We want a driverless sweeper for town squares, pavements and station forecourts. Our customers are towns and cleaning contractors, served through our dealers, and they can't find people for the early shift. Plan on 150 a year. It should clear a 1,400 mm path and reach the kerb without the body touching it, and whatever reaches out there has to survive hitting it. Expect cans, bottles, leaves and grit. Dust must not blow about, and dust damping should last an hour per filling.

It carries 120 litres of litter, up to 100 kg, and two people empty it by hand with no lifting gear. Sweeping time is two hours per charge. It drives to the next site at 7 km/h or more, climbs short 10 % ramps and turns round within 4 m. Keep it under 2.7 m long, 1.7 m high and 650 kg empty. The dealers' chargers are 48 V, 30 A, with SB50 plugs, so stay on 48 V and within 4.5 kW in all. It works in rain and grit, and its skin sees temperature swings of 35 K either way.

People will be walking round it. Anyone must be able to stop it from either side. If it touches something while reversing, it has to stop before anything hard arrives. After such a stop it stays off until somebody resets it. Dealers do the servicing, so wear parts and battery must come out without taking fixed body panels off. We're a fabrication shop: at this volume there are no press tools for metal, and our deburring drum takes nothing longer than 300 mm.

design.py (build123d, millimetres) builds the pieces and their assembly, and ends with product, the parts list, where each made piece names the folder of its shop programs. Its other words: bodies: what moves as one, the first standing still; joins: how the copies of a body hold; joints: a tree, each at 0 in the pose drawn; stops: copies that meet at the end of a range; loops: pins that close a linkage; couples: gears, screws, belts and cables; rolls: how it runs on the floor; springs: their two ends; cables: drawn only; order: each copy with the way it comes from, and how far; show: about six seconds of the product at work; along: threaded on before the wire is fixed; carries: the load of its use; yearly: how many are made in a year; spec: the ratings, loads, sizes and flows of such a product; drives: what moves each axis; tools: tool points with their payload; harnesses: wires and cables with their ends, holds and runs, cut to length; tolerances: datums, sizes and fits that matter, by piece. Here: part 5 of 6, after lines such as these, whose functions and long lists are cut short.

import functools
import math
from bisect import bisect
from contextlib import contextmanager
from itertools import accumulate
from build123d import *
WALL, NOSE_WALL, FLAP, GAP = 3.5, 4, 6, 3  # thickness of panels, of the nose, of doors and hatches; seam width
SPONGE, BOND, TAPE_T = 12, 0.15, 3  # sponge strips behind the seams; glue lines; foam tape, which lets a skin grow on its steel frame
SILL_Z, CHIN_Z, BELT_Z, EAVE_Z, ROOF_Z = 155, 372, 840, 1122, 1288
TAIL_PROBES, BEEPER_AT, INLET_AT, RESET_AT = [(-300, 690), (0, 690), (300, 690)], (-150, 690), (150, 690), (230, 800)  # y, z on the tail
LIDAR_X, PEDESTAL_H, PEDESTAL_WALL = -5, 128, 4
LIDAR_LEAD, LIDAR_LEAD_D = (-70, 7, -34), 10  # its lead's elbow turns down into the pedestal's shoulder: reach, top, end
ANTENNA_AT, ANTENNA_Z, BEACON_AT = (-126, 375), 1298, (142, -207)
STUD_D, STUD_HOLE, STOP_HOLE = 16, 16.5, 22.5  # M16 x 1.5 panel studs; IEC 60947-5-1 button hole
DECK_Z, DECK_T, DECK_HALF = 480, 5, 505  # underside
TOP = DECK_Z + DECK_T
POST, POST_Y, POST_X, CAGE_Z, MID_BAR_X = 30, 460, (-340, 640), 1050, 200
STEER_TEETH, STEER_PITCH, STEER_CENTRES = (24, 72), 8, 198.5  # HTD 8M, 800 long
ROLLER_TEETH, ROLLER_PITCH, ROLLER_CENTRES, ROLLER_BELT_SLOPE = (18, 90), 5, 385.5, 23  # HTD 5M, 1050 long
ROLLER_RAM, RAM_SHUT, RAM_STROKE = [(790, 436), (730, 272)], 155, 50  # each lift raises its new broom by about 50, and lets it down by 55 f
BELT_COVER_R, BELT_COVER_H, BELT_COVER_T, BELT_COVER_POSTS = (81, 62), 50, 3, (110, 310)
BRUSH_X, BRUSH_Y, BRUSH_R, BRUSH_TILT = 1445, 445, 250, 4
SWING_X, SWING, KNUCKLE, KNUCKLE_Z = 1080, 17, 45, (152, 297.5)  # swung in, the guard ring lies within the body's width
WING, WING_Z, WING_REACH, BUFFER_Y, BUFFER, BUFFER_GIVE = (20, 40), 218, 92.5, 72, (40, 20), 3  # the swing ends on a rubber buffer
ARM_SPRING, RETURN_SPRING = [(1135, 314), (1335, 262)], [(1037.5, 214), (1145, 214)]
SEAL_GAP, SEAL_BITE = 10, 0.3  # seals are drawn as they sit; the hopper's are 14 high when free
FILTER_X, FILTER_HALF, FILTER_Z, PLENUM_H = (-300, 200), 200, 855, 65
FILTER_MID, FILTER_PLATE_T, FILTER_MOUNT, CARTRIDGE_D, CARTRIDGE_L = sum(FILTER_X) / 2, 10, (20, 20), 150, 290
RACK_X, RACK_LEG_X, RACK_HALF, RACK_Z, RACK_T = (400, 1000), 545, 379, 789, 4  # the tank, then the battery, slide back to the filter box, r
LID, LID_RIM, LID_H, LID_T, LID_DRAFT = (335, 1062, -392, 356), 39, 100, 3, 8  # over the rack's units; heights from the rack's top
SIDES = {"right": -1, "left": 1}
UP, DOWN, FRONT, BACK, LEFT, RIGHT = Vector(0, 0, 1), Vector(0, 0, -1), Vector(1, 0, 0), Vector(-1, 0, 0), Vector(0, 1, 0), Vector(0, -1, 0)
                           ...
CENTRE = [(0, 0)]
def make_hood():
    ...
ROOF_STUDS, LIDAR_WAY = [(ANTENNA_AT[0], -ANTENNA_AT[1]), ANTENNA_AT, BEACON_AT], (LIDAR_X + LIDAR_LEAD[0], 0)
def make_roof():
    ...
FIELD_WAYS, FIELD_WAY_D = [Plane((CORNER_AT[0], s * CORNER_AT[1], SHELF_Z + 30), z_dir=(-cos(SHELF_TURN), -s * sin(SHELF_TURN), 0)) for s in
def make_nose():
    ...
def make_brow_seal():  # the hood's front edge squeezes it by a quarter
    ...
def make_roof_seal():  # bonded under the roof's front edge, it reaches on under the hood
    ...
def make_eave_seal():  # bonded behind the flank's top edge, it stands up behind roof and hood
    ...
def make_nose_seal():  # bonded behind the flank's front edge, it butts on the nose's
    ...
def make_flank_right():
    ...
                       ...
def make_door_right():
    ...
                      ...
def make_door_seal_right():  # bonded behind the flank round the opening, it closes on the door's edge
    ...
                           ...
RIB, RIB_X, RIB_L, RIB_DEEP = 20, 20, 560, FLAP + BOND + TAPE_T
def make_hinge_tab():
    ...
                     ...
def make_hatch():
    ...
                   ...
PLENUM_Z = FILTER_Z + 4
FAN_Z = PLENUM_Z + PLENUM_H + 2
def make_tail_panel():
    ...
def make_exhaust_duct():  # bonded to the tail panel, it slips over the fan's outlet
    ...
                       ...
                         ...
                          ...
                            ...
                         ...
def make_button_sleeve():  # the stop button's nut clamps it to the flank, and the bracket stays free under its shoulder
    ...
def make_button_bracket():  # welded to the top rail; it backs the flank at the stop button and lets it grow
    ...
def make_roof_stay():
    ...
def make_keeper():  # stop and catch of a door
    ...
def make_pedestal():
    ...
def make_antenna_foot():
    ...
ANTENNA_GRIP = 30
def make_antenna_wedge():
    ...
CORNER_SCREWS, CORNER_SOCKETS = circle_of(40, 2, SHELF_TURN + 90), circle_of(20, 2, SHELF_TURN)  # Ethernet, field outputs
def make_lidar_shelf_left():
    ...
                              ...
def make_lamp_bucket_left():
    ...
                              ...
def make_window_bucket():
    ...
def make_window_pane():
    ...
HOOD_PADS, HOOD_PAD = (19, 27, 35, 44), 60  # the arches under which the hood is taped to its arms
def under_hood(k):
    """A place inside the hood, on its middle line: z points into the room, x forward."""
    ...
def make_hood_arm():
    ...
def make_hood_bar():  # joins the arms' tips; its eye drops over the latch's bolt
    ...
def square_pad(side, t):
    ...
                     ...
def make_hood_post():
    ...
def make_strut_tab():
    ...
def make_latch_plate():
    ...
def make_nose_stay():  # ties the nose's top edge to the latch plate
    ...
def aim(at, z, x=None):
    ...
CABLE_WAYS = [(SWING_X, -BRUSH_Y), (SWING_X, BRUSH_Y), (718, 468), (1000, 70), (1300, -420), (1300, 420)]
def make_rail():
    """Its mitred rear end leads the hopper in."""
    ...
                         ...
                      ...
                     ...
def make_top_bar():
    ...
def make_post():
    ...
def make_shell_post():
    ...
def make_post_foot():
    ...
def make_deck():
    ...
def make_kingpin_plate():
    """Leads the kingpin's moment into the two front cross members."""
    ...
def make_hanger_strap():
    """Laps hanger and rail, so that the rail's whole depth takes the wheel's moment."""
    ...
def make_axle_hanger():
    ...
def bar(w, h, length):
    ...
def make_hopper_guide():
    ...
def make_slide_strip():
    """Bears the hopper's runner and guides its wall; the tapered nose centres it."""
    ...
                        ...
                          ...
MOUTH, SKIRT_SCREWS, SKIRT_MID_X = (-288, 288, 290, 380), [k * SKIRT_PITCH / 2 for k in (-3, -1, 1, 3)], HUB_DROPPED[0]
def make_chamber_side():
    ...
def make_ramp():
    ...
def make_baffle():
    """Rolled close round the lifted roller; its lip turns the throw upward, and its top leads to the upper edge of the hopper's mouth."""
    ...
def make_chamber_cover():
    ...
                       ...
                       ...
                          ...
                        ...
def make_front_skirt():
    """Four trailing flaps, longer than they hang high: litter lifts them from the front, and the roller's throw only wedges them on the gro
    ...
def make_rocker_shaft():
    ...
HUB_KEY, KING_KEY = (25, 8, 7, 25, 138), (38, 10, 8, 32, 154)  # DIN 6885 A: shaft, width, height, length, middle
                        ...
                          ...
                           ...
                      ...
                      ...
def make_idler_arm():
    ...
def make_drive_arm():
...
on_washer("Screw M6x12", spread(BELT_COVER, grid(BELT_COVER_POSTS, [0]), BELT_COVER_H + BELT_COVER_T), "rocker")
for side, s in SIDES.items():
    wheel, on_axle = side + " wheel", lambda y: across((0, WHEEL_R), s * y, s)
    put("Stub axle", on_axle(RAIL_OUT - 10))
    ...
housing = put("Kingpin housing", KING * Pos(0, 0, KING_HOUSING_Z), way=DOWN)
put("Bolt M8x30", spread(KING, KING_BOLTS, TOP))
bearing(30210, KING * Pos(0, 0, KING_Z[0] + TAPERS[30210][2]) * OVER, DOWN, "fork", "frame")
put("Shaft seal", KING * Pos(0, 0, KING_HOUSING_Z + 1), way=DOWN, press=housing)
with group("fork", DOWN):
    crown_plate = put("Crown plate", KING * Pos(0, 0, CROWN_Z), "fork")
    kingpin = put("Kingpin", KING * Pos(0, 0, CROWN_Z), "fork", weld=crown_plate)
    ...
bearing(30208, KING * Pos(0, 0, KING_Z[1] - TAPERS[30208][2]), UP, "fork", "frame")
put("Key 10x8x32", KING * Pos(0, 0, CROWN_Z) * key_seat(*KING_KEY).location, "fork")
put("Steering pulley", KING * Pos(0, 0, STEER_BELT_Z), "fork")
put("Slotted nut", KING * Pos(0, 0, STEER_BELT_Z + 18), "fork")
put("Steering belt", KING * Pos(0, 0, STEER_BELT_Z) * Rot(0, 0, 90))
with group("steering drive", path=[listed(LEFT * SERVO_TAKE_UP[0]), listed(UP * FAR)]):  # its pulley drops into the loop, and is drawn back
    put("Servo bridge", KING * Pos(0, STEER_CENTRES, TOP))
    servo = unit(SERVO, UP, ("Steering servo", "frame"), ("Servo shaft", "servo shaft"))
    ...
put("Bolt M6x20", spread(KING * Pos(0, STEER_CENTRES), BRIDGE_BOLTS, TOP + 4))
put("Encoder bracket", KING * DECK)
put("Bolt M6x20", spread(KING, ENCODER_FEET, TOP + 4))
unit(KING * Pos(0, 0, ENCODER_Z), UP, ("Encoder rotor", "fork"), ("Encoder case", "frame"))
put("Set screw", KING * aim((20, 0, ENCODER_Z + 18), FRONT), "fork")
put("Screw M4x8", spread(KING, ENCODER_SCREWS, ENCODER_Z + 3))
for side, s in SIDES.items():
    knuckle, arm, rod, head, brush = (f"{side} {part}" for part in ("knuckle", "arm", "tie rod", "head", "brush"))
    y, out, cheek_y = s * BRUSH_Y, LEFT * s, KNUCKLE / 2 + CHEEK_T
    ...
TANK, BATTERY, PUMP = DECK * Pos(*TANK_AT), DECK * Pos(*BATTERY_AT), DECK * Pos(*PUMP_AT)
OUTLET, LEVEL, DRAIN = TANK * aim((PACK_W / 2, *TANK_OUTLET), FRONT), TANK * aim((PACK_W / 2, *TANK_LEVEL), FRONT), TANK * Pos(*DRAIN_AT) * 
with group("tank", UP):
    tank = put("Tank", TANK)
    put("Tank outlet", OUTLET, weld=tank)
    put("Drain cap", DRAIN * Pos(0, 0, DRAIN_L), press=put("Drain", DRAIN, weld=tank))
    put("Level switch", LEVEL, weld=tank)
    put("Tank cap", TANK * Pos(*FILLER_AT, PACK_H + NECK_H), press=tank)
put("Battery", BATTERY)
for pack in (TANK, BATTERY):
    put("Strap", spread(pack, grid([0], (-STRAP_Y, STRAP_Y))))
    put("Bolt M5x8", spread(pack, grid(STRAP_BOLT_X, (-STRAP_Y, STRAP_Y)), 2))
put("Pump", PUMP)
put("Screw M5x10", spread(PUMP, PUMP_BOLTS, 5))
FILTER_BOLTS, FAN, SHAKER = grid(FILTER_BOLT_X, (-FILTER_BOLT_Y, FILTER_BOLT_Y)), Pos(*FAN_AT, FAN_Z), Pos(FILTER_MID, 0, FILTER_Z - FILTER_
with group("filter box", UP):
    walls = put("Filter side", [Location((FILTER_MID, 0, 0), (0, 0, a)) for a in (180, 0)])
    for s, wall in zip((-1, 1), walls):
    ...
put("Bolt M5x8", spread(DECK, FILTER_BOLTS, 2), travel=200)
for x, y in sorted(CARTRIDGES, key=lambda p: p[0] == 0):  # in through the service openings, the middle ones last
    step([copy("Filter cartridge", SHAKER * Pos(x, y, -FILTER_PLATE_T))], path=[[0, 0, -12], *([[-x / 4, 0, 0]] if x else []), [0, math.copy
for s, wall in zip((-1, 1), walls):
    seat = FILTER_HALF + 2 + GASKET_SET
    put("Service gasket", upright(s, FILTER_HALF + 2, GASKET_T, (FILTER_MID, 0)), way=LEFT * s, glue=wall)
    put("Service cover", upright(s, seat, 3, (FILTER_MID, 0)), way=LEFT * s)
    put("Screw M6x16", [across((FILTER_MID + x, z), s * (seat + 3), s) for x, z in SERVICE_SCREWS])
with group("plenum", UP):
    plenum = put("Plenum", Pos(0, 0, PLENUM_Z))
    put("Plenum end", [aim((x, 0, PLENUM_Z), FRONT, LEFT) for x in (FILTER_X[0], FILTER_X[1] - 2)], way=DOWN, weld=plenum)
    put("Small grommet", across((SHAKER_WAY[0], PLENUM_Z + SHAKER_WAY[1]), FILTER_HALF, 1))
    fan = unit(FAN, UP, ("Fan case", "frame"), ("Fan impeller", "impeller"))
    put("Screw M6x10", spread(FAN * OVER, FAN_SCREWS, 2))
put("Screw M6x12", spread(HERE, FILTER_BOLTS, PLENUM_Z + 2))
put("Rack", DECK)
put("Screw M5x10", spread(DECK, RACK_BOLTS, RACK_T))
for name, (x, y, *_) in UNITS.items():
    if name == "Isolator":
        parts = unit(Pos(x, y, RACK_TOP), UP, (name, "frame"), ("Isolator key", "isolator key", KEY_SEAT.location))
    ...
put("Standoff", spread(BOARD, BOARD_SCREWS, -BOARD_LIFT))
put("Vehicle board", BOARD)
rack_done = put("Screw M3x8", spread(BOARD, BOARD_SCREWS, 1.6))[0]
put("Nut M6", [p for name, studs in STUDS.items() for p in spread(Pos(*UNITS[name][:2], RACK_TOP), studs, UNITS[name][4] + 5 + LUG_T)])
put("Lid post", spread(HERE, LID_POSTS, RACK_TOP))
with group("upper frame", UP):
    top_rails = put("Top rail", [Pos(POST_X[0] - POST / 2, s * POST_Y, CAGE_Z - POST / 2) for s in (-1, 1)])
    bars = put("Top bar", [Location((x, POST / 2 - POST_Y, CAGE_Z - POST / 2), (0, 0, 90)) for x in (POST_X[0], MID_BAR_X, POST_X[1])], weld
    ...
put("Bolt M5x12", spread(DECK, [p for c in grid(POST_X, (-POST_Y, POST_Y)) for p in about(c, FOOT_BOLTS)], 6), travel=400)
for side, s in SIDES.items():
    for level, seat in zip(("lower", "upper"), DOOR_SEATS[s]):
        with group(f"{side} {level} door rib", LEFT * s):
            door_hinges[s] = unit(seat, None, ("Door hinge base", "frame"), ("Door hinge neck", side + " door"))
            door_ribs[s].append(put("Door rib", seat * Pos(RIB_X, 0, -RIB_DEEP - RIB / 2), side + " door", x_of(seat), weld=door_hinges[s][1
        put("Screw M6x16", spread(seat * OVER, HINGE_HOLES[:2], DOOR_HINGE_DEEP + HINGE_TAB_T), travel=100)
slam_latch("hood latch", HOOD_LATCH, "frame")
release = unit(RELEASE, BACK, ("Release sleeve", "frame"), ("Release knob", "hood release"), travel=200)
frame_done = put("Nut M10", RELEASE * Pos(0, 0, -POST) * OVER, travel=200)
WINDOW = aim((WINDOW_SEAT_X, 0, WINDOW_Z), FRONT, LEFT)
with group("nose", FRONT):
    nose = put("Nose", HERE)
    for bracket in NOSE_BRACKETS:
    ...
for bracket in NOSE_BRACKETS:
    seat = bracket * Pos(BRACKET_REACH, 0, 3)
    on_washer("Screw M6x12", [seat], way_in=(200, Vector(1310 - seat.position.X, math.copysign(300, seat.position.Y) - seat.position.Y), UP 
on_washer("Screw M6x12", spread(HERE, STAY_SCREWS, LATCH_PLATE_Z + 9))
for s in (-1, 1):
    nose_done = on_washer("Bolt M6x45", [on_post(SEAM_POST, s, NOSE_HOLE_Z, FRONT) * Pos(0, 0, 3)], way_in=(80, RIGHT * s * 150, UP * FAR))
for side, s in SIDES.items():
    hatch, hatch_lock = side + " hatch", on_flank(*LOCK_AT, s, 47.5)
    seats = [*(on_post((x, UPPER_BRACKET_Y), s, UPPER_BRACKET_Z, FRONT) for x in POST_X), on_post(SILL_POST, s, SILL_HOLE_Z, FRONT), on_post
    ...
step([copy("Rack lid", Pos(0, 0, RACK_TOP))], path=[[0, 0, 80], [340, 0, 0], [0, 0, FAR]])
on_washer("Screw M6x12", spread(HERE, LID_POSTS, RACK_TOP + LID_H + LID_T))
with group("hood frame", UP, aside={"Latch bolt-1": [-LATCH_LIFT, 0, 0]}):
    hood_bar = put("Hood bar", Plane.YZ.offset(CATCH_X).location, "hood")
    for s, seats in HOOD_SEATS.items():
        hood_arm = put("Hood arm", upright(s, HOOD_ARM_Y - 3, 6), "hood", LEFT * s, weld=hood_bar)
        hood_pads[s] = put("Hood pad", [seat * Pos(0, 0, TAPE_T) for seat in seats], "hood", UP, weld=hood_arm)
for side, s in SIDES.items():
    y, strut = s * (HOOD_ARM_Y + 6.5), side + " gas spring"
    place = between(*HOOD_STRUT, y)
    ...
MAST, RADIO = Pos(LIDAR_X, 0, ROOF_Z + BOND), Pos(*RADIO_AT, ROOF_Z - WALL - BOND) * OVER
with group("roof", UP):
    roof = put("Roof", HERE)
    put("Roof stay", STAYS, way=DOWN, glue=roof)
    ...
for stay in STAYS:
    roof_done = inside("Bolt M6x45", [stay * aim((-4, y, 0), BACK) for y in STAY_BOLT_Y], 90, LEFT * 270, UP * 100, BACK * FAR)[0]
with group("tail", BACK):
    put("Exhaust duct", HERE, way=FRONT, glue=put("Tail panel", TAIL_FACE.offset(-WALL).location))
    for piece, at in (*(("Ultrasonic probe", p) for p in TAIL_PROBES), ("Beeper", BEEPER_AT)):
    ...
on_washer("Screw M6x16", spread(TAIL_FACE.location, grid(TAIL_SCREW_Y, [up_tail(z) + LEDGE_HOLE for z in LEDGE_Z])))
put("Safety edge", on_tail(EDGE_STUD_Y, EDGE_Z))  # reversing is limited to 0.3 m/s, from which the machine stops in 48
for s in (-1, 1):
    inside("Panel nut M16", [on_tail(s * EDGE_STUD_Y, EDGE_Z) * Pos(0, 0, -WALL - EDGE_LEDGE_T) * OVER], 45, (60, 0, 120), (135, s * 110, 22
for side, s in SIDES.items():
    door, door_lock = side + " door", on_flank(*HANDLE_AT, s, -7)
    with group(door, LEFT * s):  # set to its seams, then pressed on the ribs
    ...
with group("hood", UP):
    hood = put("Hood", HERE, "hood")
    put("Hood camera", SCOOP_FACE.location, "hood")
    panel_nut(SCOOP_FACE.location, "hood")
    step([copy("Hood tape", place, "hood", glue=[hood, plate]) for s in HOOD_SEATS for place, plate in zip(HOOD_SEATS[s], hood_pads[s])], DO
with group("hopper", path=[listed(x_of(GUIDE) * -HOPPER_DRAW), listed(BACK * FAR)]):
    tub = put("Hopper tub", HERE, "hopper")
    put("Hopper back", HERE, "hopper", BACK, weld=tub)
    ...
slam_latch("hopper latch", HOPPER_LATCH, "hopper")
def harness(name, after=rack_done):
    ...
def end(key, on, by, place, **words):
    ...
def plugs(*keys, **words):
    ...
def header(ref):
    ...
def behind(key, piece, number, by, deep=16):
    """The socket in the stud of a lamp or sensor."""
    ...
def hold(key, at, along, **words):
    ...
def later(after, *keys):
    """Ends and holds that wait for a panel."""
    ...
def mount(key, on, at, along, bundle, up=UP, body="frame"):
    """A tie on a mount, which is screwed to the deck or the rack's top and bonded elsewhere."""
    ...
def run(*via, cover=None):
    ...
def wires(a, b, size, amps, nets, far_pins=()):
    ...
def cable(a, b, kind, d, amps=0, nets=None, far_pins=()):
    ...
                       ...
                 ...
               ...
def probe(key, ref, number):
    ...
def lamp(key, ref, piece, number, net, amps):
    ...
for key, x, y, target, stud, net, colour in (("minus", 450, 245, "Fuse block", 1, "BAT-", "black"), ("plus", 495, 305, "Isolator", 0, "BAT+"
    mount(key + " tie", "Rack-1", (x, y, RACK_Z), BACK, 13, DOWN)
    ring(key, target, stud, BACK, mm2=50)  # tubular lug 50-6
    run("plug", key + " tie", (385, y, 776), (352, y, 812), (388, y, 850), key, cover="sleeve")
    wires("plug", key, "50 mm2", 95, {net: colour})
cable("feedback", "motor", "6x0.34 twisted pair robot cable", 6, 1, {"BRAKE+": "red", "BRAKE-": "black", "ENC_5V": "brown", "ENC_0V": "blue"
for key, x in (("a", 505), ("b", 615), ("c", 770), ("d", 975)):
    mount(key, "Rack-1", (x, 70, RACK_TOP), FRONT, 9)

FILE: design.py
for a, b in (("sweep bus", "traction bus"), ("traction bus", "J3"), ("J3", "servo"), ("servo", "encoder")):
    cable(a, b, "2x0.34 twisted pair cable", 3.6, 0.05, bus("DRIVE"))
cable("sweep bus", "battery", "2x0.34 twisted pair cable", 3.6, 0.05, bus("DRIVE"), (4, 5))
wires("J3", "encoder", "AWG22", 0.1, pair("SENSE+", "GND"))

harness("Control")
plugs("relay", "rear outlets", "front outlets", "receiver", "computer", "host bus", "network")
header("J1")
header("J2")
for key, x in (("a", 535), ("b", 680), ("c", 765)):
    mount(key, "Rack-1", (x, -125, RACK_TOP), FRONT, 9)
for key in ("relay", "computer", "host bus", "rear outlets"):
    run(key, "a")
run("a", "b", "c")
run("front outlets", "b")
run("b", "network")
run("c", "receiver")
run("c", (815, -150, 825), (828, -215, 868), "J1")
run("c", (830, -140, 820), (860, -215, 865), "J2", cover="sleeve")
for key, amps in (("computer", 2.5), ("network", 1.5), ("receiver", 0.2), ("relay", 0.5), ("J1", 3.5)):
    wires("rear outlets" if key in ("computer", "relay") else "front outlets", key, "0.75 mm2", amps, pair("+24V", "GND"))
for key in ("host bus", "receiver"):
    cable("J2", key, "2x0.34 twisted pair cable", 3.6, 0.05, bus("HOST"))
wires("J2", "relay", "AWG22", 0.01, {"READY": "white", "HEARTBEAT": "violet"})

harness("Ethernet")
plugs("uplink", "switch")
run("uplink", (615, -148, 840), "switch")
cable("uplink", "switch", "Cat6 patch cable", 4.5)

harness("Sweep")
plugs("roller", "right brush", "left brush")
hold("fan-out", (745, 430, 720), DOWN)
for key in ("roller", "right brush", "left brush"):
    run(key, "fan-out")
for key, at, along, bundle in (("a", (860, 445), FRONT, 14), ("b", (950, 445), FRONT, 14), ("c", (1045, 270), RIGHT, 11), ("d", (1045, -10), RIGHT, 8), ("e", (1045, -290), RIGHT, 8)):
    mount(key, "Deck-1", (*at, TOP), along, bundle)
run("fan-out", (765, 443, 550), "a", "b", (1025, 415, 497), "c", "d", "e", cover="braid")
end("roller motor", "Roller motor-1", "M23 6", PLACES["Roller motor"][0] * ROLLER_SOCKET.location)
run("c", (1025, 140, 548), (*CABLE_WAYS[3], 500), (985, 60, 390), (912, 85, 302), "roller motor", cover="sleeve")
wires("roller", "roller motor", "AWG12 silicone", 21, poles("ROLLER"))

for n, (side, s) in enumerate(SIDES.items(), 1):
    at = lambda x, out, z: (x, s * (BRUSH_Y + out), z)
    motor, lift, cheek = (f"{side} {part}" for part in ("motor", "lift", "cheek"))
    way = ("b", (1030, 448, 550)) if s > 0 else ("e", (1062, -392, 552))
    end(motor, f"Brush motor-{n}", "M12 4", PLACES["Brush motor"][n - 1] * BRUSH_SOCKET.location)
    end(lift, f"Actuator case-{n + 1}", "M8 4", PLACES["Actuator case"][n] * RAM_SOCKET.location, exit=listed(UP))
    hold(cheek, at(1140, -34, 335), (0.6, 0, -0.8), tie=f"Knuckle cheek-{n + 1}")
    run(*way, at(SWING_X - 6, -3, DECK_Z), at(1085, -26, 410), cheek, at(1215, -46, 288), at(1290, -20, 300), motor)
    run(*way, at(SWING_X + 4, -6 * s, DECK_Z), lift, cover="sleeve")
    cable(side + " brush", motor, "2x0.75 robot cable", 5.8, 2.7, poles(side.upper() + "_BRUSH"))
    wires(side + " brush", lift, "0.5 mm2 flex", 1, poles(side.upper() + "_LIFT"))

harness("Fan and lift")
plugs("air", fitted_in_place=True)
end("fan", "Fan case-1", "lead", FAN * aim((52, 0, 170), FRONT))
end("lift", "Actuator case-1", "M8 4", PLACES["Actuator case"][0] * RAM_SOCKET.location * Rot(0, 0, 90), exit=listed(LEFT))
for key, x in (("a", 580), ("b", 430)):
    mount(key, "Rack-1", (x, RACK_HALF + RACK_T, 768), BACK, 8, LEFT)
mount("c", "Plenum-1", (150, 150, FAN_Z), BACK, 6)
run("air", (660, 408, 790), "a")
run("a", "b", (365, 385, 778), (310, 330, 835), (235, 170, 935), "c", (40, 60, 1000), (-20, -75, 1090), "fan", cover="sleeve")
run("air", (695, 440, 740), (*CABLE_WAYS[2], 500), "lift", cover="sleeve")
wires("air", "fan", "AWG14", 13, poles("FAN"))
wires("air", "lift", "0.5 mm2 flex", 1, poles("ROLLER_LIFT"))

harness("Shaker")
plugs("shaker", fitted_in_place=True)
end("motor", "Shaker case-1", "lead", SHAKER * aim((38, 40, SHAKER_AXIS), FRONT, LEFT))
for key, x in (("a", 560), ("b", 430)):
    mount(key, "Rack-1", (x, RACK_HALF - 12.5, RACK_TOP), BACK, 5)
run("shaker", (630, 408, 815), "a", "b", (300, 350, 825), (135, 285, 880), (SHAKER_WAY[0], FILTER_HALF, PLENUM_Z + SHAKER_WAY[1]), (90, 75, 885), "motor", cover="sleeve")
wires("shaker", "motor", "0.75 mm2", 2.7, poles("SHAKER"))

# ---- Water
harness("Suction hose", "Pump-1")
end("tank", "Tank outlet-1", "fitting", OUTLET * Pos(0, 0, 18))
end("pump", "Pump-1", "fitting", PUMP * Pos(*PUMP_INLET, PORT_REACH))
run("tank", (720, -325, 565), (865, -318, 620), "pump")
cable("tank", "pump", "PU hose 6x4", 6)

harness("Pump")
header("J8")
end("pump", "Pump-1", "lead", PUMP * Pos(-50, 0, 67))
mount("wall", "Rack-1", (830, -RACK_HALF - RACK_T, 768), DOWN, 4, RIGHT)
run("J8", (838, -360, 855), "wall", (815, -350, 660), "pump")
wires("J8", "pump", "0.5 mm2", 0.7, {"LOAD+": "red", "PUMP": "blue"})
end("level", "Level switch-1", "M8 4", LEVEL * Pos(0, 0, 17), exit=listed(RIGHT), row=listed(UP))
run("wall", (790, -345, 690), (600, -290, 600), (580, -240, 545), "level", cover="sleeve")
wires("J8", "level", "AWG22", 0.01, {"SENSE+": "brown", "GND": "blue", "LEVEL": "black"}, (1, 3, 4))

for n, (side, s) in enumerate(SIDES.items(), 1):
    harness("Spray hose " + side)
    at, on_head = lambda x, out, z: (x, s * (BRUSH_Y + out), z), Pos(0, s * BRUSH_Y) * HEAD * Pos(0, 0, HEAD_TOP)
    end("pump", "Pump-1", "fitting", PUMP * aim((PORT_REACH, *PUMP_OUTLETS[n - 1]), FRONT))
    end("nozzle", f"Spray nozzle-{n}", "fitting", on_head * Pos(NOZZLE_X, 0, 22))
    if s > 0:
        mount("a", "Deck-1", (965, -200, TOP), LEFT, 6)
    mount("b", "Deck-1", (965, 230, TOP) if s > 0 else (1030, -345, TOP), LEFT if s > 0 else FRONT, 6)
    hold("cheek", at(1145, 34 * s, 385), (0.7, 0, -0.7), tie=f"Knuckle cheek-{2 * n}")
    mount("can", f"Motor cover-{n}", spot(on_head * can_side(1), 40, 58, BOND), x_of(on_head), 6, z_of(on_head * can_side(1)), side + " head")
    way = ("a", "b", (1050, 370, 555)) if s > 0 else ("b", (1100, -375, 545))
    run("pump", *way, at(SWING_X + 7, 7 * s, DECK_Z), "cheek", at(1235, 66 * s, 315), at(1330, 84 * s, 235), "can", spot(on_head, 50, 84, 70), spot(on_head, NOZZLE_X - 25, 25, 88), "nozzle")
    cable("pump", "nozzle", "black PU hose 6x4", 6)

# ---- Lamps and sensors
harness("Nose", nose_done)
plugs("depth camera", "right lidar", "left lidar", "fields")
header("J7")
mount("a", "Rack-1", (890, -RACK_HALF - RACK_T, 768), FRONT, 11, RIGHT)
mount("b", "Rack-1", (975, -RACK_HALF - RACK_T, 700), (0.6, 0, -0.8), 13, RIGHT)
for key, at, along, bundle in (("c", (1180, -300), FRONT, 14), ("d", (1390, -170), LEFT, 11), ("e", (1390, 170), LEFT, 10), ("f", (1250, 305), BACK, 4)):
    mount(key, "Deck-1", (*at, TOP), along, bundle)
run("depth camera", (600, -425, 800), (780, -400, 772), "a")
run("right lidar", (745, -450, 800), "a")
run("left lidar", (772, -445, 800), "a")
run("J7", (915, -365, 860), (935, -402, 790), "b", cover="sleeve")
run("a", "b", (1060, -345, 590), "c", (1340, -280, 497), "d", "e", cover="braid")
for key, at in (("g", (790, 45)), ("h", (975, -30))):
    mount(key, "Rack-1", (*at, RACK_TOP), FRONT, 7)
run("fields", (520, -10, 878), (660, 25, 855), "g", (880, 25, 800), "h", (1045, -50, 770), (1085, -200, 600), (1120, -290, 510), "c")
end("camera", "Depth camera-1", "USB-C", WINDOW * OVER)
run("d", (1410, -60, 545), "camera")
cable("depth camera", "camera", "USB cable", 4.5, 0.7)
for n, (side, s) in enumerate(SIDES.items(), 1):
    probe(side + " probe", "J7", 4 * n)
    lamp(side + " lamp", "J7", "Headlamp", n, "HEAD", 0.4)
    sockets, way = [p * OVER for p in spread(PLACES["Corner lidar"][n - 1], CORNER_SOCKETS)], FIELD_WAYS[n - 1]
    end(side + " corner", f"Corner lidar-{n}", "M8 4", sockets[0])
    end(side + " field", f"Corner lidar-{n}", "M8 3", sockets[1], exit=listed(way.z_dir), row=listed(UP.cross(way.z_dir)))
    run(*(("e", (1360, 285, 495), "f", (1185, 360, 498)) if s > 0 else ("c", (1235, -340, 500), (1180, -430, 505))), side + " probe")
    run("e" if s > 0 else "d", (1400, s * 275, 555), side + " lamp")
    run(*(("e", (1360, 340, 550)) if s > 0 else ("c", (1280, -350, 550))), (*CABLE_WAYS[3 + n], DECK_Z), (1320, s * 450, 395), (1380, s * 515, 358), (1455, s * 530, 352), side + " corner")
    cable(side + " lidar", side + " corner", "white Cat6 sensor cable", 5.5, 0.2)
    run(*(("e", (1350, 335, 560)) if s > 0 else ("c", (1270, -350, 560))), (*about(CABLE_WAYS[3 + n], [(7, -4 * s)])[0], DECK_Z), (1345, s * 415, 420), way.offset(110).origin, way.offset(60).origin, side + " field")
    cable("fields", side + " field", "3x0.25 black cable", 3.8, 0.05, {f"FIELD{n}_A": "brown", f"FIELD{n}_B": "black", "GND": "blue"})

harness("Roof", frame_done)
plugs("hood camera", "right antenna", "left antenna", "main radio", "second radio")
plugs("roof lidar", row=listed(UP), exit=listed(BACK))
header("J6")
BAR_Z, UNDER_ROOF = CAGE_Z - POST / 2, ROOF_Z - WALL - BOND
hold("skirt", (778, -350, 822), RIGHT)
hold("rail", (400, 21 - POST_Y, BAR_Z), BACK, tie=top_rails[0])
hold("middle", (MID_BAR_X, -280, CAGE_Z + 6), LEFT, tie=bars[1])
hold("stay", (MID_BAR_X - 25, -85, 1150), UP, tie="Roof stay-2")
mount("roof", roof, (90, -85, UNDER_ROOF), BACK, 11, DOWN)
for key in ("right antenna", "left antenna"):
    run(key, (895, -70, 845), (790, -150, 860), "skirt")
run("J6", (800, -290, 860), "skirt")
hold("riser", (500, -430, 900), UP)
run("skirt", (770, -405, 822), (640, -420, 850), (520, -430, 855), "riser", cover="sleeve")
run("roof lidar", (560, -410, 822), "riser")
run("hood camera", "riser")
run("riser", (470, -436, 1010), "rail", (270, -420, 1040), (208, -350, 1058), "middle", (172, -160, 1068), "stay", (160, -85, 1245), "roof", cover="braid")
end("lidar", "Roof lidar-1", "lead", MAST * Pos(LIDAR_LEAD[0], 0, PEDESTAL_H + LIDAR_LEAD[2]) * OVER)
run("roof", (10, -65, 1245), (-55, -15, 1238), (*LIDAR_WAY, ROOF_Z), "lidar")
cable("roof lidar", "lidar", "Cat6 sensor cable", 5.5, 0.4)
for key, place in zip(("main", "second"), RADIO_SOCKETS):
    end(key, "Radio antenna-1", "SMA", RADIO * place.location)
    run("roof", (45, -60, 1266), (RADIO_AT[0] + place.origin.X, 40, 1272), key)
    run(key + " radio", (730, -150, 850), (770, -220, 855), "skirt")
    cable(key + " radio", key, "low-loss coax LMR-100", 2.8)
lamp("beacon", "J6", "Beacon", 1, "BEACON", 0.15)
run("stay", (168, -110, 1200), (148, -180, 1195), "beacon")
for n, (side, s) in enumerate(SIDES.items(), 1):
    behind(side, "Antenna", n, "SMA", ANTENNA_GRIP + 10)
    mount(side + " tie", roof, (ANTENNA_AT[0], s * 190, UNDER_ROOF), LEFT * s, 3, DOWN)
    run("roof", (-90, -85 + s * 20, 1270), side + " tie", (ANTENNA_AT[0], s * 340, 1210), side)
    cable(side + " antenna", side, "coax RG174", 2.8)
for key, k in (("hinge", 21), ("hood", 28), ("brow", 35)):
    mount(key, hood, under_hood(k).position, x_of(under_hood(k)), 4, z_of(under_hood(k)), "hood")
behind("camera", "Hood camera", 1, "M8 4", 40)
run("stay", (180, -50, 1205), (260, -10, 1195), "hinge", "hood", "brow", (1170, 0, 1015), "camera")
cable("hood camera", "camera", "USB cable", 4, 0.3)
later(roof_done, "stay", "roof", "lidar", "main", "second", "beacon", "right", "left", "right tie", "left tie")
later("@hood", "hinge", "hood", "brow", "camera")

for n, (side, s) in enumerate(SIDES.items(), 1):
    harness("Stop " + side, f"Panel nut M22-{n}")
    plugs(side + " stop")
    behind("button", "Stop button", n, "M12 4", STOP_DEEP)
    hold("bar", (MID_BAR_X + 18, s * 260, BAR_Z), LEFT * s, tie=bars[1])
    run(side + " stop", (300, s * 30 - 30, 825), (240, s * 170, 950), "bar", "button")
    cable(side + " stop", "button", "4x0.34 yellow cable", 5, 0.05, {f"STOP{n}_{k}": colour for k, colour in enumerate(("brown", "white", "blue", "black"), 1)})

    harness("Side " + side, f"@{side} flank")
    ref, inboard = f"J{3 + n}", [s * (POST_Y - off) for off in (21, 18)]
    header(ref)
    hold("bar", (POST_X[1], s * 380, BAR_Z - 21), LEFT * s, tie=bars[2])
    if s > 0:
        hold("across", (POST_X[1], 0, BAR_Z - 21), LEFT, tie=bars[2])
    for key, x in (("a", 500), ("b", 130), ("c", -110)):
        hold(key, (x, s * POST_Y, BAR_Z - 21), BACK, tie=top_rails[s > 0])
    for key, post, z in (("d", 0, 900), ("e", 0, 820), ("f", 0, 600), ("g", 1, 890), ("h", 1, 620)):
        hold(key, (POST_X[post], inboard[post], z), DOWN, tie=f"Post-{2 * post + n}")
    run(ref, (790 + 4 * s, -330, 875), (792 + 6 * s, -380, 822), (792 + 6 * s, -425, 850), (740, -330, 960), *(((650, -120, 1005), "across") if s > 0 else ((660, -310, 1000),)), "bar", (595, s * 440, 1014), "a", "b", "c", (-200, s * 432, 1012), (-300, s * 428, 990), "d", "e", "f", cover="sleeve")
    for k, key in enumerate("ed"):
        lamp(f"lamp {k + 1}", ref, "Tail lamp", 2 * n - 1 + k, "TAIL", 0.1)
        run(key, f"lamp {k + 1}")
    for k in (1, 2, 3):
        probe(f"probe {k}", ref, 4 * n - 4 + k)
    mount("deck", "Deck-1", (-80, s * 430, TOP), FRONT, 4)
    run("f", (-385, s * 432, 530), (-470, s * 460, 507), "probe 1")
    run("f", (-280, s * 428, 510), "deck", (35, s * 445, 500), "probe 2")
    run("bar", (POST_X[1], s * 428, 985), "g", "h", (615, s * 432, 535), "probe 3")
    tail = []
    for k in (10, 11) if s > 0 else (9,):
        probe(f"probe {k}", ref, k)
        tail.append(f"probe {k}")
    if s < 0:
        lamp("beeper", ref, "Beeper", 1, "BEEPER", 0.05)
        tail.append("beeper")
    for key in tail:
        run("e", (-350, s * 390, 700), key, cover="sleeve")
    later("@tail", *tail)

harness("Tail")
plugs("edge")
end("battery", "Battery-1", "SB50", BATTERY * CHARGE_SOCKET.location)
end("inlet", "Charge inlet-1", "lead", on_tail(*INLET_AT) * Pos(0, 0, -48) * OVER, pitch=16)
behind("bumper", "Safety edge", 1, "M8 4")
behind("reset", "Reset button", 1, "M12 4", STOP_DEEP)
for key, at in (("a", (450, 372)), ("b", (110, 340)), ("c", (-230, 268))):
    mount(key, "Deck-1", (*at, TOP), BACK, 13)
mount("wall", "Filter end-2", (FILTER_X[1] + BOND, 170, 825), LEFT, 6, FRONT)
run("battery", (650, 350, 525), (540, 364, 500), "a", "b", "c", (-330, 200, 600), "inlet", cover="sleeve")
run("edge", (270, 40, 820), "wall", (205, 290, 760), (195, 335, 560), "b", cover="yellow sleeve")
run("c", (-350, 240, 502), "bumper")
run("c", (-310, 262, 560), (-320, 240, 740), "reset", cover="yellow sleeve")
wires("battery", "inlet", "10 mm2 flex", 30, pair("CHARGE+", "CHARGE-"))
cable("edge", "bumper", "4x0.25 yellow cable", 4, 0.05, {f"EDGE_{k}": colour for k, colour in enumerate(("brown", "white", "blue", "black"), 1)})
wires("edge", "reset", "AWG22", 0.02, {"RESET_A": "grey", "RESET_B": "violet"})
wires("edge", "inlet", "AWG22", 0.02, {"UNPLUGGED_A": "orange", "UNPLUGGED_B": "yellow"})
later("@tail", "inlet", "reset")
later("Safety edge-1", "bumper")


def copies(name, piece): return [place * piece for place in PLACES[name]]


if __name__ == "__main__":
    assembly = Compound(children=[
        *copies("Flank right", make_flank_right()),  # Flank right
        *copies("Flank left", make_flank_left()),  # Flank left
        *copies("Door right", make_door_right()),  # Door right
        *copies("Door left", make_door_left()),  # Door left
        *copies("Hood", make_hood()),  # Hood
        *copies("Roof", make_roof()),  # Roof
        *copies("Nose", make_nose()),  # Nose
        *copies("Hatch", make_hatch()),  # Hatch
        *copies("Tail panel", make_tail_panel()),  # Tail panel
        *copies("Exhaust duct", make_exhaust_duct()),  # Exhaust duct
        *copies("Keeper", make_keeper()),  # Keeper
        *copies("Window pane", make_window_pane()),  # Window pane
        *copies("Pedestal", make_pedestal()),  # Pedestal
        *copies("Antenna foot", make_antenna_foot()),  # Antenna foot
        *copies("Antenna wedge", make_antenna_wedge()),  # Antenna wedge
        *copies("Lidar shelf left", make_lidar_shelf_left()),  # Lidar shelf left
        *copies("Lidar shelf right", make_lidar_shelf_right()),  # Lidar shelf right
        *copies("Lamp bucket left", make_lamp_bucket_left()),  # Lamp bucket left
        *copies("Lamp bucket right", make_lamp_bucket_right()),  # Lamp bucket right
        *copies("Window bucket", make_window_bucket()),  # Window bucket
        *copies("Motor cover", make_motor_cover()),  # Motor cover
        *copies("Tank", make_tank()),  # Tank
        *copies("Vehicle board", make_vehicle_board()),  # Vehicle board
        *copies("Rail", make_rail()),  # Rail
        *copies("Cross member", make_cross_member()),  # Cross member
        *copies("Outrigger", make_outrigger()),  # Outrigger
        *copies("Deck", make_deck()),  # Deck
        *copies("Axle hanger", make_axle_hanger()),  # Axle hanger
        *copies("Guide strut", make_guide_strut()),  # Guide strut
        *copies("Hopper guide", make_hopper_guide()),  # Hopper guide
        *copies("Chamber side", make_chamber_side()),  # Chamber side
        *copies("Baffle", make_baffle()),  # Baffle
        *copies("Ramp", make_ramp()),  # Ramp
        *copies("Actuator tab", make_actuator_tab()),  # Actuator tab
        *copies("Kingpin plate", make_kingpin_plate()),  # Kingpin plate
        *copies("Steering stop", make_steering_stop()),  # Steering stop
        *copies("Hanger strap", make_hanger_strap()),  # Hanger strap
        *copies("Slide strip", make_slide_strip()),  # Slide strip
        *copies("Tail ledge", make_tail_ledge()),  # Tail ledge
        *copies("Bumper ledge", make_bumper_ledge()),  # Bumper ledge
        *copies("Brush hanger", make_brush_hanger()),  # Brush hanger
        *copies("Swing lug", make_swing_lug()),  # Swing lug
        *copies("Hanger wing", make_hanger_wing()),  # Hanger wing
        *copies("Top rail", make_top_rail()),  # Top rail
        *copies("Top bar", make_top_bar()),  # Top bar
        *copies("Post", make_post()),  # Post
        *copies("Post foot", make_post_foot()),  # Post foot
        *copies("Shell post", make_shell_post()),  # Shell post
        *copies("Latch plate", make_latch_plate()),  # Latch plate
        *copies("Hood post", make_hood_post()),  # Hood post
        *copies("Strut tab", make_strut_tab()),  # Strut tab
        *copies("Button bracket", make_button_bracket()),  # Button bracket
        *copies("Button sleeve", make_button_sleeve()),  # Button sleeve
        *copies("Hinge tab", make_hinge_tab()),  # Hinge tab
        *copies("Door rib", make_door_rib()),  # Door rib
        *copies("Hood arm", make_hood_arm()),  # Hood arm
        *copies("Hood bar", make_hood_bar()),  # Hood bar
        *copies("Hood pad", make_hood_pad()),  # Hood pad
        *copies("Roof stay", make_roof_stay()),  # Roof stay
        *copies("Panel bracket", make_panel_bracket()),  # Panel bracket
        *copies("Sliding bracket", make_sliding_bracket()),  # Sliding bracket
        *copies("Nose bracket", make_nose_bracket()),  # Nose bracket
        *copies("Nose stay", make_nose_stay()),  # Nose stay
        *copies("Stub axle", make_stub_axle()),  # Stub axle
        *copies("Wheel hub", make_wheel_hub()),  # Wheel hub
        *copies("Hub spacer", make_hub_spacer()),  # Hub spacer
        *copies("Kingpin housing", make_kingpin_housing()),  # Kingpin housing
        *copies("Kingpin", make_kingpin()),  # Kingpin
        *copies("Crown plate", make_crown_plate()),  # Crown plate
        *copies("Servo bridge", make_servo_bridge()),  # Servo bridge
        *copies("Encoder bracket", make_encoder_bracket()),  # Encoder bracket
        *copies("Front skirt", make_front_skirt()),  # Front skirt
        *copies("Rear skirt", make_rear_skirt()),  # Rear skirt
        *copies("Belt cover", make_belt_cover()),  # Belt cover
        *copies("Side skirt", make_side_skirt()),  # Side skirt
        *copies("Skirt strip", make_skirt_strip()),  # Skirt strip
        *copies("Curtain strip", make_curtain_strip()),  # Curtain strip
        *copies("Chamber cover", make_chamber_cover()),  # Chamber cover
        *copies("Rocker shaft", make_rocker_shaft()),  # Rocker shaft
        *copies("Rocker bush", make_rocker_bush()),  # Rocker bush
        *copies("Drive arm", make_drive_arm()),  # Drive arm
        *copies("Idler arm", make_idler_arm()),  # Idler arm
        *copies("Roller housing", make_roller_housing()),  # Roller housing
        *copies("Roller spacer", make_roller_spacer()),  # Roller spacer

        *copies("Drive hub", make_drive_hub()),  # Drive hub
        *copies("Idler hub", make_idler_hub()),  # Idler hub
        *copies("End washer", make_end_washer()),  # End washer
        *copies("Knuckle", make_knuckle()),  # Knuckle
        *copies("Knuckle cheek", make_knuckle_cheek()),  # Knuckle cheek
        *copies("Knuckle wing", make_knuckle_wing()),  # Knuckle wing
        *copies("Swing rest", make_swing_rest()),  # Swing rest
        *copies("Brush arm", make_brush_arm()),  # Brush arm
        *copies("Arm boss", make_arm_boss()),  # Arm boss
        *copies("Actuator lug", make_actuator_lug()),  # Actuator lug
        *copies("Head plate", make_head_plate()),  # Head plate
        *copies("Head cheek", make_head_cheek()),  # Head cheek
        *copies("Cover tab", make_cover_tab()),  # Cover tab
        *copies("Guard ring", make_guard_ring()),  # Guard ring
        *copies("Filter side", make_filter_side()),  # Filter side
        *copies("Filter end", make_filter_end()),  # Filter end
        *copies("Filter rim", make_filter_rim()),  # Filter rim
        *copies("Filter plate", make_filter_plate()),  # Filter plate
        *copies("Service cover", make_service_cover()),  # Service cover
        *copies("Service gasket", make_service_gasket()),  # Service gasket
        *copies("Plenum", make_plenum()),  # Plenum
        *copies("Plenum end", make_plenum_end()),  # Plenum end
        *copies("Strap", make_strap()),  # Strap
        *copies("Rack", make_rack()),  # Rack
        *copies("Rack lid", make_rack_lid()),  # Rack lid
        *copies("Hopper tub", make_hopper_tub()),  # Hopper tub
        *copies("Hopper back", make_hopper_back()),  # Hopper back
        *copies("Hopper drain", make_hopper_drain()),  # Hopper drain
        *copies("Hopper front", make_hopper_front()),  # Hopper front
        *copies("Hopper runner", make_hopper_runner()),  # Hopper runner
        *copies("Castor pad", make_castor_pad()),  # Castor pad
        *copies("Bin floor", make_bin_floor()),  # Bin floor
        *copies("Bin side", make_bin_side()),  # Bin side
        *copies("Bin handle", make_bin_handle()),  # Bin handle
        *copies("Wheel drive", make_wheel_drive()),  # Wheel drive
        *copies("Drive flange", make_drive_flange()),  # Drive flange
        *copies("Rim", make_rim()),  # Rim
        *copies("Tyre", make_tyre()),  # Tyre
        *copies("Steering servo", make_steering_servo()),  # Steering servo
        *copies("Servo shaft", make_motor_shaft(20, 6, 8, 41.5, 50, 8)),  # Servo shaft
        *copies("Encoder case", make_encoder_case()),  # Encoder case
        *copies("Encoder rotor", make_encoder_rotor()),  # Encoder rotor
        *copies("Steering pulley", make_pulley(STEER_TEETH[1], STEER_PITCH, 30, 38, 10, 54, 24, 18, flanges=1)),  # Steering pulley
        *copies("Servo pulley", make_pulley(STEER_TEETH[0], STEER_PITCH, 30, 20, 6, 40, 17, 17)),  # Servo pulley
        *copies("Steering belt", make_belt(STEER_TEETH, STEER_PITCH, STEER_CENTRES, 30)),  # Steering belt
        *copies("Roller pulley", make_pulley(ROLLER_TEETH[1], ROLLER_PITCH, 25, 25, 8, 33, 21.5, 14.5, flanges=0)),  # Roller pulley
        *copies("Motor pulley", make_pulley(ROLLER_TEETH[0], ROLLER_PITCH, 25, 14, 5, 22, 14.5, 14.5)),  # Motor pulley
        *copies("Roller belt", make_belt(ROLLER_TEETH, ROLLER_PITCH, ROLLER_CENTRES, 25)),  # Roller belt
        *copies("Roller motor", make_roller_motor()),  # Roller motor
        *copies("Roller motor shaft", make_motor_shaft(14, 5, 15, 43.5, 60, 6)),  # Roller motor shaft
        *copies("Roller broom", make_roller_broom()),  # Roller broom
        *copies("Disc brush", make_disc_brush()),  # Disc brush
        *copies("Brush motor", make_brush_motor()),  # Brush motor
        *copies("Brush motor shaft", make_motor_shaft(20, 6, 14, 39.5, 60, 8)),  # Brush motor shaft
        *copies("Actuator case", make_actuator_case()),  # Actuator case
        *copies("Actuator rod", make_actuator_rod()),  # Actuator rod
        *copies("Tie rod", make_tie_rod()),  # Tie rod
        *copies("Arm spring", make_tension_spring(ARM_SPRING, 3.2, 22, 25, 60)),  # Arm spring
        *copies("Return spring", make_tension_spring(RETURN_SPRING, 3.5, 22, 20)),  # Return spring
        *copies("Gas spring tube", make_gas_tube()),  # Gas spring tube
        *copies("Gas spring rod", make_gas_rod()),  # Gas spring rod
        *copies("Fan case", make_fan_case()),  # Fan case
        *copies("Fan impeller", make_fan_impeller()),  # Fan impeller
        *copies("Shaker case", make_shaker_case()),  # Shaker case
        *copies("Shaker rotor", make_shaker_rotor()),  # Shaker rotor
        *copies("Filter cartridge", make_cartridge()),  # Filter cartridge
        *copies("Battery", make_battery()),  # Battery
        *copies("Charge inlet", make_charge_inlet()),  # Charge inlet
        *copies("Tank cap", make_tank_cap()),  # Tank cap
        *copies("Tank outlet", make_tank_outlet()),  # Tank outlet
        *copies("Drain", make_drain()),  # Drain
        *copies("Drain cap", make_drain_cap()),  # Drain cap
        *copies("Level switch", make_level_switch()),  # Level switch
        *copies("Pump", make_pump()),  # Pump
        *copies("Spray nozzle", make_nozzle()),  # Spray nozzle
        *copies("Hopper grip", make_grip()),  # Hopper grip
        *copies("Latch body", make_latch_body()),  # Latch body
        *copies("Latch bolt", make_latch_bolt()),  # Latch bolt
        *copies("Release sleeve", make_release_sleeve()),  # Release sleeve
        *copies("Release knob", make_release_knob()),  # Release knob
        *copies("Swivel castor", make_castor_top()),  # Swivel castor
        *copies("Swivel castor fork", make_castor_fork()),  # Swivel castor fork
        *copies("Swivel castor wheel", make_castor_wheel()),  # Swivel castor wheel
        *copies("Fixed castor", make_castor_bracket()),  # Fixed castor
        *copies("Fixed castor wheel", make_castor_wheel()),  # Fixed castor wheel
        *copies("Deck seal", make_deck_seal()),  # Deck seal
        *copies("Mouth seal", make_lip_seal(MOUTH[1] - MOUTH[0] + 36, MOUTH[3] - MOUTH[2] + 36, SEAL_GAP)),  # Mouth seal
        *copies("Filter seal", make_lip_seal(466, 370, FILTER_MOUNT[1])),  # Filter seal
        *copies("Roof seal", make_roof_seal()),  # Roof seal
        *copies("Eave seal", make_eave_seal()),  # Eave seal
        *copies("Nose seal", make_nose_seal()),  # Nose seal
        *copies("Brow seal", make_brow_seal()),  # Brow seal
        *copies("Door seal right", make_door_seal_right()),  # Door seal right
        *copies("Door seal left", make_door_seal_left()),  # Door seal left
        *copies("Hood tape", square_pad(HOOD_PAD, TAPE_T)),  # Hood tape
        *copies("Door tape", bar(RIB - 5, TAPE_T, RIB_L - RIB)),  # Door tape
        *copies("Hopper buffer", square_pad(40, SEAL_GAP)),  # Hopper buffer
        *copies("Swing buffer", make_rubber_mount(*BUFFER, 8, 20)),  # Swing buffer
        *copies("Filter mount", make_rubber_mount(*FILTER_MOUNT, 6, 10, 14)),  # Filter mount
        *copies("Hinge base", make_hinge_base()),  # Hinge base
        *copies("Hinge neck", make_hinge_neck()),  # Hinge neck
        *copies("Door hinge base", make_door_hinge_base()),  # Door hinge base
        *copies("Door hinge neck", make_door_hinge_neck()),  # Door hinge neck
        *copies("Door lock", make_lock_barrel(124)),  # Door lock
        *copies("Door lock plug", make_lock_plug()),  # Door lock plug
        *copies("Hatch lock", make_lock_barrel()),  # Hatch lock
        *copies("Hatch lock plug", make_lock_plug()),  # Hatch lock plug
        *copies("Lock cam", make_lock_cam()),  # Lock cam
        *copies("Grommet", make_grommet(32, 40, DECK_T)),  # Grommet
        *copies("Small grommet", make_grommet(7, 12, 2)),  # Small grommet
        *copies("Bracket grommet", make_grommet(8.1, 12, 3, 0)),  # Bracket grommet
        *copies("Tie mount", make_tie_mount()),  # Tie mount
        *copies("Cable bush", make_ring(18, 22.1, 14)),  # Cable bush
        *copies("Shaft seal", make_ring(65, 90.3, 10)),  # Shaft seal
        *copies("Roof lidar", make_lidar_body(103, 72, (14, 56), 6, CENTRE)),  # Roof lidar
        *copies("Roof lidar window", make_ring(95, 102, 42)),  # Roof lidar window
        *copies("Corner lidar", make_lidar_body(60, 46, (18, 38), 3, CORNER_SCREWS)),  # Corner lidar
        *copies("Corner lidar window", make_ring(52, 59, 20)),  # Corner lidar window
        *copies("Antenna", make_antenna()),  # Antenna
        *copies("Radio antenna", make_radio_antenna()),  # Radio antenna
        *copies("Beacon", make_beacon_base()),  # Beacon
        *copies("Beacon lens", make_lens(72, 32, 8, 64)),  # Beacon lens
        *copies("Headlamp", make_lamp_body(80, 32)),  # Headlamp
        *copies("Headlamp lens", make_lens(80, 6, 4, 68)),  # Headlamp lens
        *copies("Tail lamp", make_lamp_body(96, 26)),  # Tail lamp
        *copies("Tail lamp lens", make_lens(92, 12, 8, 84)),  # Tail lamp lens
        *copies("Ultrasonic probe", make_probe()),  # Ultrasonic probe
        *copies("Beeper", make_beeper()),  # Beeper
        *copies("Safety edge", make_safety_edge()),  # Safety edge
        *copies("Hood camera", make_hood_camera()),  # Hood camera
        *copies("Depth camera", make_depth_camera()),  # Depth camera
        *copies("Stop button", make_stop_body()),  # Stop button
        *copies("Stop button head", make_stop_head()),  # Stop button head
        *copies("Reset button", make_stop_body()),  # Reset button
        *copies("Reset button head", make_reset_head()),  # Reset button head
        *copies("Isolator", make_unit("Isolator")),  # Isolator
        *copies("Isolator key", make_isolator_key()),  # Isolator key
        *copies("Contactor", make_unit("Contactor")),  # Contactor
        *copies("Fuse block", make_unit("Fuse block")),  # Fuse block
        *copies("Sweep driver", make_unit("Sweep driver")),  # Sweep driver
        *copies("Traction controller", make_unit("Traction controller")),  # Traction controller
        *copies("Converter", make_unit("Converter")),  # Converter
        *copies("Safety relay", make_unit("Safety relay")),  # Safety relay
        *copies("Computer", make_unit("Computer")),  # Computer
        *copies("Network unit", make_unit("Network unit")),  # Network unit
        *copies("Satellite receiver", make_unit("Satellite receiver")),  # Satellite receiver
        *copies("Bearing 6206 outer ring", make_bearing_outer(30, 62, 16)),  # Bearing 6206 outer ring
        *copies("Bearing 6206 inner ring", make_bearing_inner(30, 62, 16)),  # Bearing 6206 inner ring
        *copies("Bearing 6205 outer ring", make_bearing_outer(25, 52, 15)),  # Bearing 6205 outer ring
        *copies("Bearing 6205 inner ring", make_bearing_inner(25, 52, 15)),  # Bearing 6205 inner ring
        *copies("Bearing 30208 outer ring", make_taper_cup(*TAPERS[30208])),  # Bearing 30208 outer ring
        *copies("Bearing 30208 inner ring", make_taper_cone(*TAPERS[30208])),  # Bearing 30208 inner ring
        *copies("Bearing 30210 outer ring", make_taper_cup(*TAPERS[30210])),  # Bearing 30210 outer ring
        *copies("Bearing 30210 inner ring", make_taper_cone(*TAPERS[30210])),  # Bearing 30210 inner ring
        *copies("Slotted nut", make_slotted_nut()),  # Slotted nut
        *copies("Key 10x8x32", make_key(*KING_KEY)),  # Key 10x8x32
        *copies("Key 8x7x25", make_key(*HUB_KEY)),  # Key 8x7x25
        *copies("Bush 16", make_bush(16, 17)),  # Bush 16
        *copies("Bush 12", make_bush(12, 16, 1)),  # Bush 12
        *copies("Shoulder screw 10x16", make_shoulder_screw(16)),  # Shoulder screw 10x16
        *copies("Shoulder screw 10x40", make_shoulder_screw(40)),  # Shoulder screw 10x40
        *copies("Panel nut M16", make_nut(16, 20, 4)),  # Panel nut M16
        *copies("Panel nut M22", make_nut(22, 27, 6)),  # Panel nut M22
        *copies("Cover screw", make_cover_screw()),  # Cover screw
        *copies("Washer M6", make_ring(6.4, 17, WASHER_T)),  # Washer M6
        *copies("Spacer 10", make_spacer(10)),  # Spacer 10
        *copies("Spacer 15", make_spacer(15)),  # Spacer 15
        *copies("Weld nut M5", make_nut(5, 10, 4)),  # Weld nut M5
        *copies("Weld nut M6", make_nut(6, 11, 5)),  # Weld nut M6
        *copies("Cover post", make_standoff(6, 10, BELT_COVER_H, 8)),  # Cover post
        *copies("Lid post", make_standoff(6, 10, LID_H, 8)),  # Lid post
        *copies("Standoff", make_standoff(3, 5.5, BOARD_LIFT, 6)),  # Standoff
        *copies("Bolt M10x20", make_bolt(10, 20)),  # Bolt M10x20
        *copies("Bolt M10x30", make_bolt(10, 30)),  # Bolt M10x30
        *copies("Bolt M5x12", make_bolt(5, 12)),  # Bolt M5x12
        *copies("Bolt M5x8", make_bolt(5, 8)),  # Bolt M5x8
        *copies("Bolt M6x20", make_bolt(6, 20)),  # Bolt M6x20
        *copies("Bolt M6x45", make_bolt(6, 45)),  # Bolt M6x45
        *copies("Bolt M6x55", make_bolt(6, 55)),  # Bolt M6x55
        *copies("Bolt M8x12", make_bolt(8, 12)),  # Bolt M8x12
        *copies("Bolt M8x16", make_bolt(8, 16)),  # Bolt M8x16
        *copies("Bolt M8x30", make_bolt(8, 30)),  # Bolt M8x30
        *copies("Dowel 5x16", make_dowel()),  # Dowel 5x16
        *copies("E-clip 12", make_clip(16)),  # E-clip 12
        *copies("E-clip 6", make_clip(8)),  # E-clip 6
        *copies("E-clip 9", make_clip(12)),  # E-clip 9
        *copies("Lock nut M20", make_nut(20, 30, 18, 6)),  # Lock nut M20
        *copies("Lock nut M5", make_nut(5, 8, 4.7, 1.5)),  # Lock nut M5
        *copies("Lock nut M6", make_nut(6, 10, 5.2, 1.8)),  # Lock nut M6
        *copies("Nut M6", make_nut(6, 10, 5.2)),  # Nut M6
        *copies("Nut M10", make_nut(10, 16, 8.4)),  # Nut M10
        *copies("Pin 12x62", make_pin(12, 62)),  # Pin 12x62
        *copies("Pin 16x167", make_pin(16, 167)),  # Pin 16x167
        *copies("Pin 8x13", make_pin(8, 13)),  # Pin 8x13
        *copies("Pin 8x19", make_pin(8, 19)),  # Pin 8x19
        *copies("Pin 8x29", make_pin(8, 29)),  # Pin 8x29
        *copies("Pin 8x62", make_pin(8, 62)),  # Pin 8x62
        *copies("Screw M3x8", make_screw(3, 8)),  # Screw M3x8
        *copies("Screw M4x6", make_screw(4, 6)),  # Screw M4x6
        *copies("Screw M4x8", make_screw(4, 8)),  # Screw M4x8
        *copies("Screw M5x10", make_screw(5, 10)),  # Screw M5x10
        *copies("Screw M5x12", make_screw(5, 12)),  # Screw M5x12
        *copies("Screw M5x16", make_screw(5, 16)),  # Screw M5x16
        *copies("Screw M5x25", make_screw(5, 25)),  # Screw M5x25
        *copies("Screw M6x10", make_screw(6, 10)),  # Screw M6x10
        *copies("Screw M6x12", make_screw(6, 12)),  # Screw M6x12
        *copies("Screw M6x16", make_screw(6, 16)),  # Screw M6x16
        *copies("Screw M8x10", make_screw(8, 10)),  # Screw M8x10
        *copies("Screw M8x20", make_screw(8, 20)),  # Screw M8x20
        *copies("Set screw", make_set_screw()),  # Set screw
        *copies("Washer M20", make_ring(21, 37, 3)),  # Washer M20
    ])

STEEL, STAINLESS, RACE = "mild steel S235", "stainless steel 304", "bearing steel 100Cr6"
WHITE, BLACK, GREY, ZINC, BRIGHT, RUBBER = "white plastic", "black paint", "grey paint", "zinc steel", "stainless steel", "black rubber"
PITCH = {3: 0.5, 4: 0.7, 5: 0.8, 6: 1, 8: 1.25, 10: 1.5}


def made(folder, material, finish): return {"folder": folder, "material": material, "finish": finish}
def bought(name, material, finish, grams, threads=None): return {"bought": name, "material": material, "finish": finish, "grams": grams, **({"threads": threads} if threads else {})}
def tapped(d, places, start, end, male=False): return [{"male": male, "d": d, "pitch": PITCH[d], "from": [*p, start], "to": [*p, end]} for p in places]
def terminals(name): return tapped(6, STUDS[name], UNITS[name][4] + 5, UNITS[name][4] + 18, True)
def stud_thread(length, d=STUD_D, male=True): return [{"male": male, "d": d, "pitch": 1.5, "from": [0, 0, 0], "to": [0, 0, -length]}]


def sweeping(turns, **more):
    return {"right brush spin": 360 * turns, "left brush spin": 360 * turns, "roller spin": 720 * turns, "fan": 1440 * turns, "shaker": 1440 * turns, **more}


def lifted(share):
    """The brushes hang on their actuators, each pin at the top of its slot."""
    rams = {"right brush": BRUSH_RAM, "left brush": BRUSH_RAM, "roller": ROLLER_RAM}
    return {**{name + " lift": lift_of(ends) * share for name, ends in rams.items()}, **{name + " float.slide": 0 for name in rams}}


product = {
    "name": "Autonomous street sweeper S1400",
    "yearly": 150,
    "pieces": {
    "Flank right": made("flank_right", "ASA", WHITE),
    "Flank left": made("flank_left", "ASA", WHITE),
    "Door right": made("door_right", "ASA", WHITE),
    "Door left": made("door_left", "ASA", WHITE),
    "Hood": made("hood", "ASA", WHITE),
    "Roof": made("roof", "ASA", WHITE),
    "Nose": made("nose", "ASA", WHITE),
    "Hatch": made("hatch", "ASA", WHITE),
    "Tail panel": made("tail_panel", "ASA", WHITE),
    "Exhaust duct": made("exhaust_duct", "ASA", "black plastic"),
    "Keeper": made("keeper", "ASA", WHITE),
    "Window pane": made("window_pane", "acrylic", "#3f7f94 plastic"),
    "Pedestal": made("pedestal", "ASA", WHITE),
    "Antenna foot": made("antenna_foot", "ASA", WHITE),
    "Antenna wedge": made("antenna_wedge", "ASA", WHITE),
    "Lidar shelf left": made("lidar_shelf_left", "ASA", WHITE),
    "Lidar shelf right": made("lidar_shelf_right", "ASA", WHITE),
    "Lamp bucket left": made("lamp_bucket_left", "ASA", WHITE),
    "Lamp bucket right": made("lamp_bucket_right", "ASA", WHITE),
    "Window bucket": made("window_bucket", "ASA", WHITE),
    "Motor cover": made("motor_cover", "ASA", WHITE),
    "Tank": made("tank", "HDPE", WHITE),
    "Vehicle board": made("vehicle_board", "FR4", "green plastic"),
    "Rail": made("rail", STEEL, BLACK),
    "Cross member": made("cross_member", STEEL, BLACK),
    "Outrigger": made("outrigger", STEEL, BLACK),
    "Deck": made("deck", STEEL, BLACK),
    "Axle hanger": made("axle_hanger", STEEL, BLACK),
    "Guide strut": made("guide_strut", STEEL, BLACK),
    "Hopper guide": made("hopper_guide", STEEL, BLACK),
    "Chamber side": made("chamber_side", STEEL, BLACK),
    "Baffle": made("baffle", STEEL, BLACK),
    "Ramp": made("ramp", STEEL, BLACK),
    "Actuator tab": made("actuator_tab", STEEL, BLACK),
    "Kingpin plate": made("kingpin_plate", STEEL, BLACK),
    "Steering stop": made("steering_stop", STEEL, BLACK),
    "Hanger strap": made("hanger_strap", STEEL, BLACK),
    "Slide strip": made("slide_strip", "acetal (POM)", "black plastic"),
    "Tail ledge": made("tail_ledge", STEEL, BLACK),
    "Bumper ledge": made("bumper_ledge", STEEL, BLACK),
    "Brush hanger": made("brush_hanger", STEEL, BLACK),
    "Swing lug": made("swing_lug", STEEL, BLACK),
    "Hanger wing": made("hanger_wing", STEEL, BLACK),
    "Top rail": made("top_rail", STEEL, BLACK),
    "Top bar": made("top_bar", STEEL, BLACK),
    "Post": made("post", STEEL, BLACK),
    "Post foot": made("post_foot", STEEL, BLACK),
    "Shell post": made("shell_post", STEEL, BLACK),
    "Latch plate": made("latch_plate", STEEL, BLACK),
    "Hood post": made("hood_post", STEEL, BLACK),
    "Strut tab": made("strut_tab", STEEL, BLACK),
    "Button bracket": made("button_bracket", STEEL, BLACK),
    "Button sleeve": made("button_sleeve", STEEL, ZINC),
    "Hinge tab": made("hinge_tab", STEEL, BLACK),
    "Door rib": made("door_rib", STAINLESS, BRIGHT),
    "Hood arm": made("hood_arm", STEEL, BLACK),
    "Hood bar": made("hood_bar", STEEL, BLACK),
    "Hood pad": made("hood_pad", STEEL, BLACK),
    "Roof stay": made("roof_stay", STEEL, BLACK),
    "Panel bracket": made("panel_bracket", STAINLESS, BRIGHT),
    "Sliding bracket": made("sliding_bracket", STAINLESS, BRIGHT),
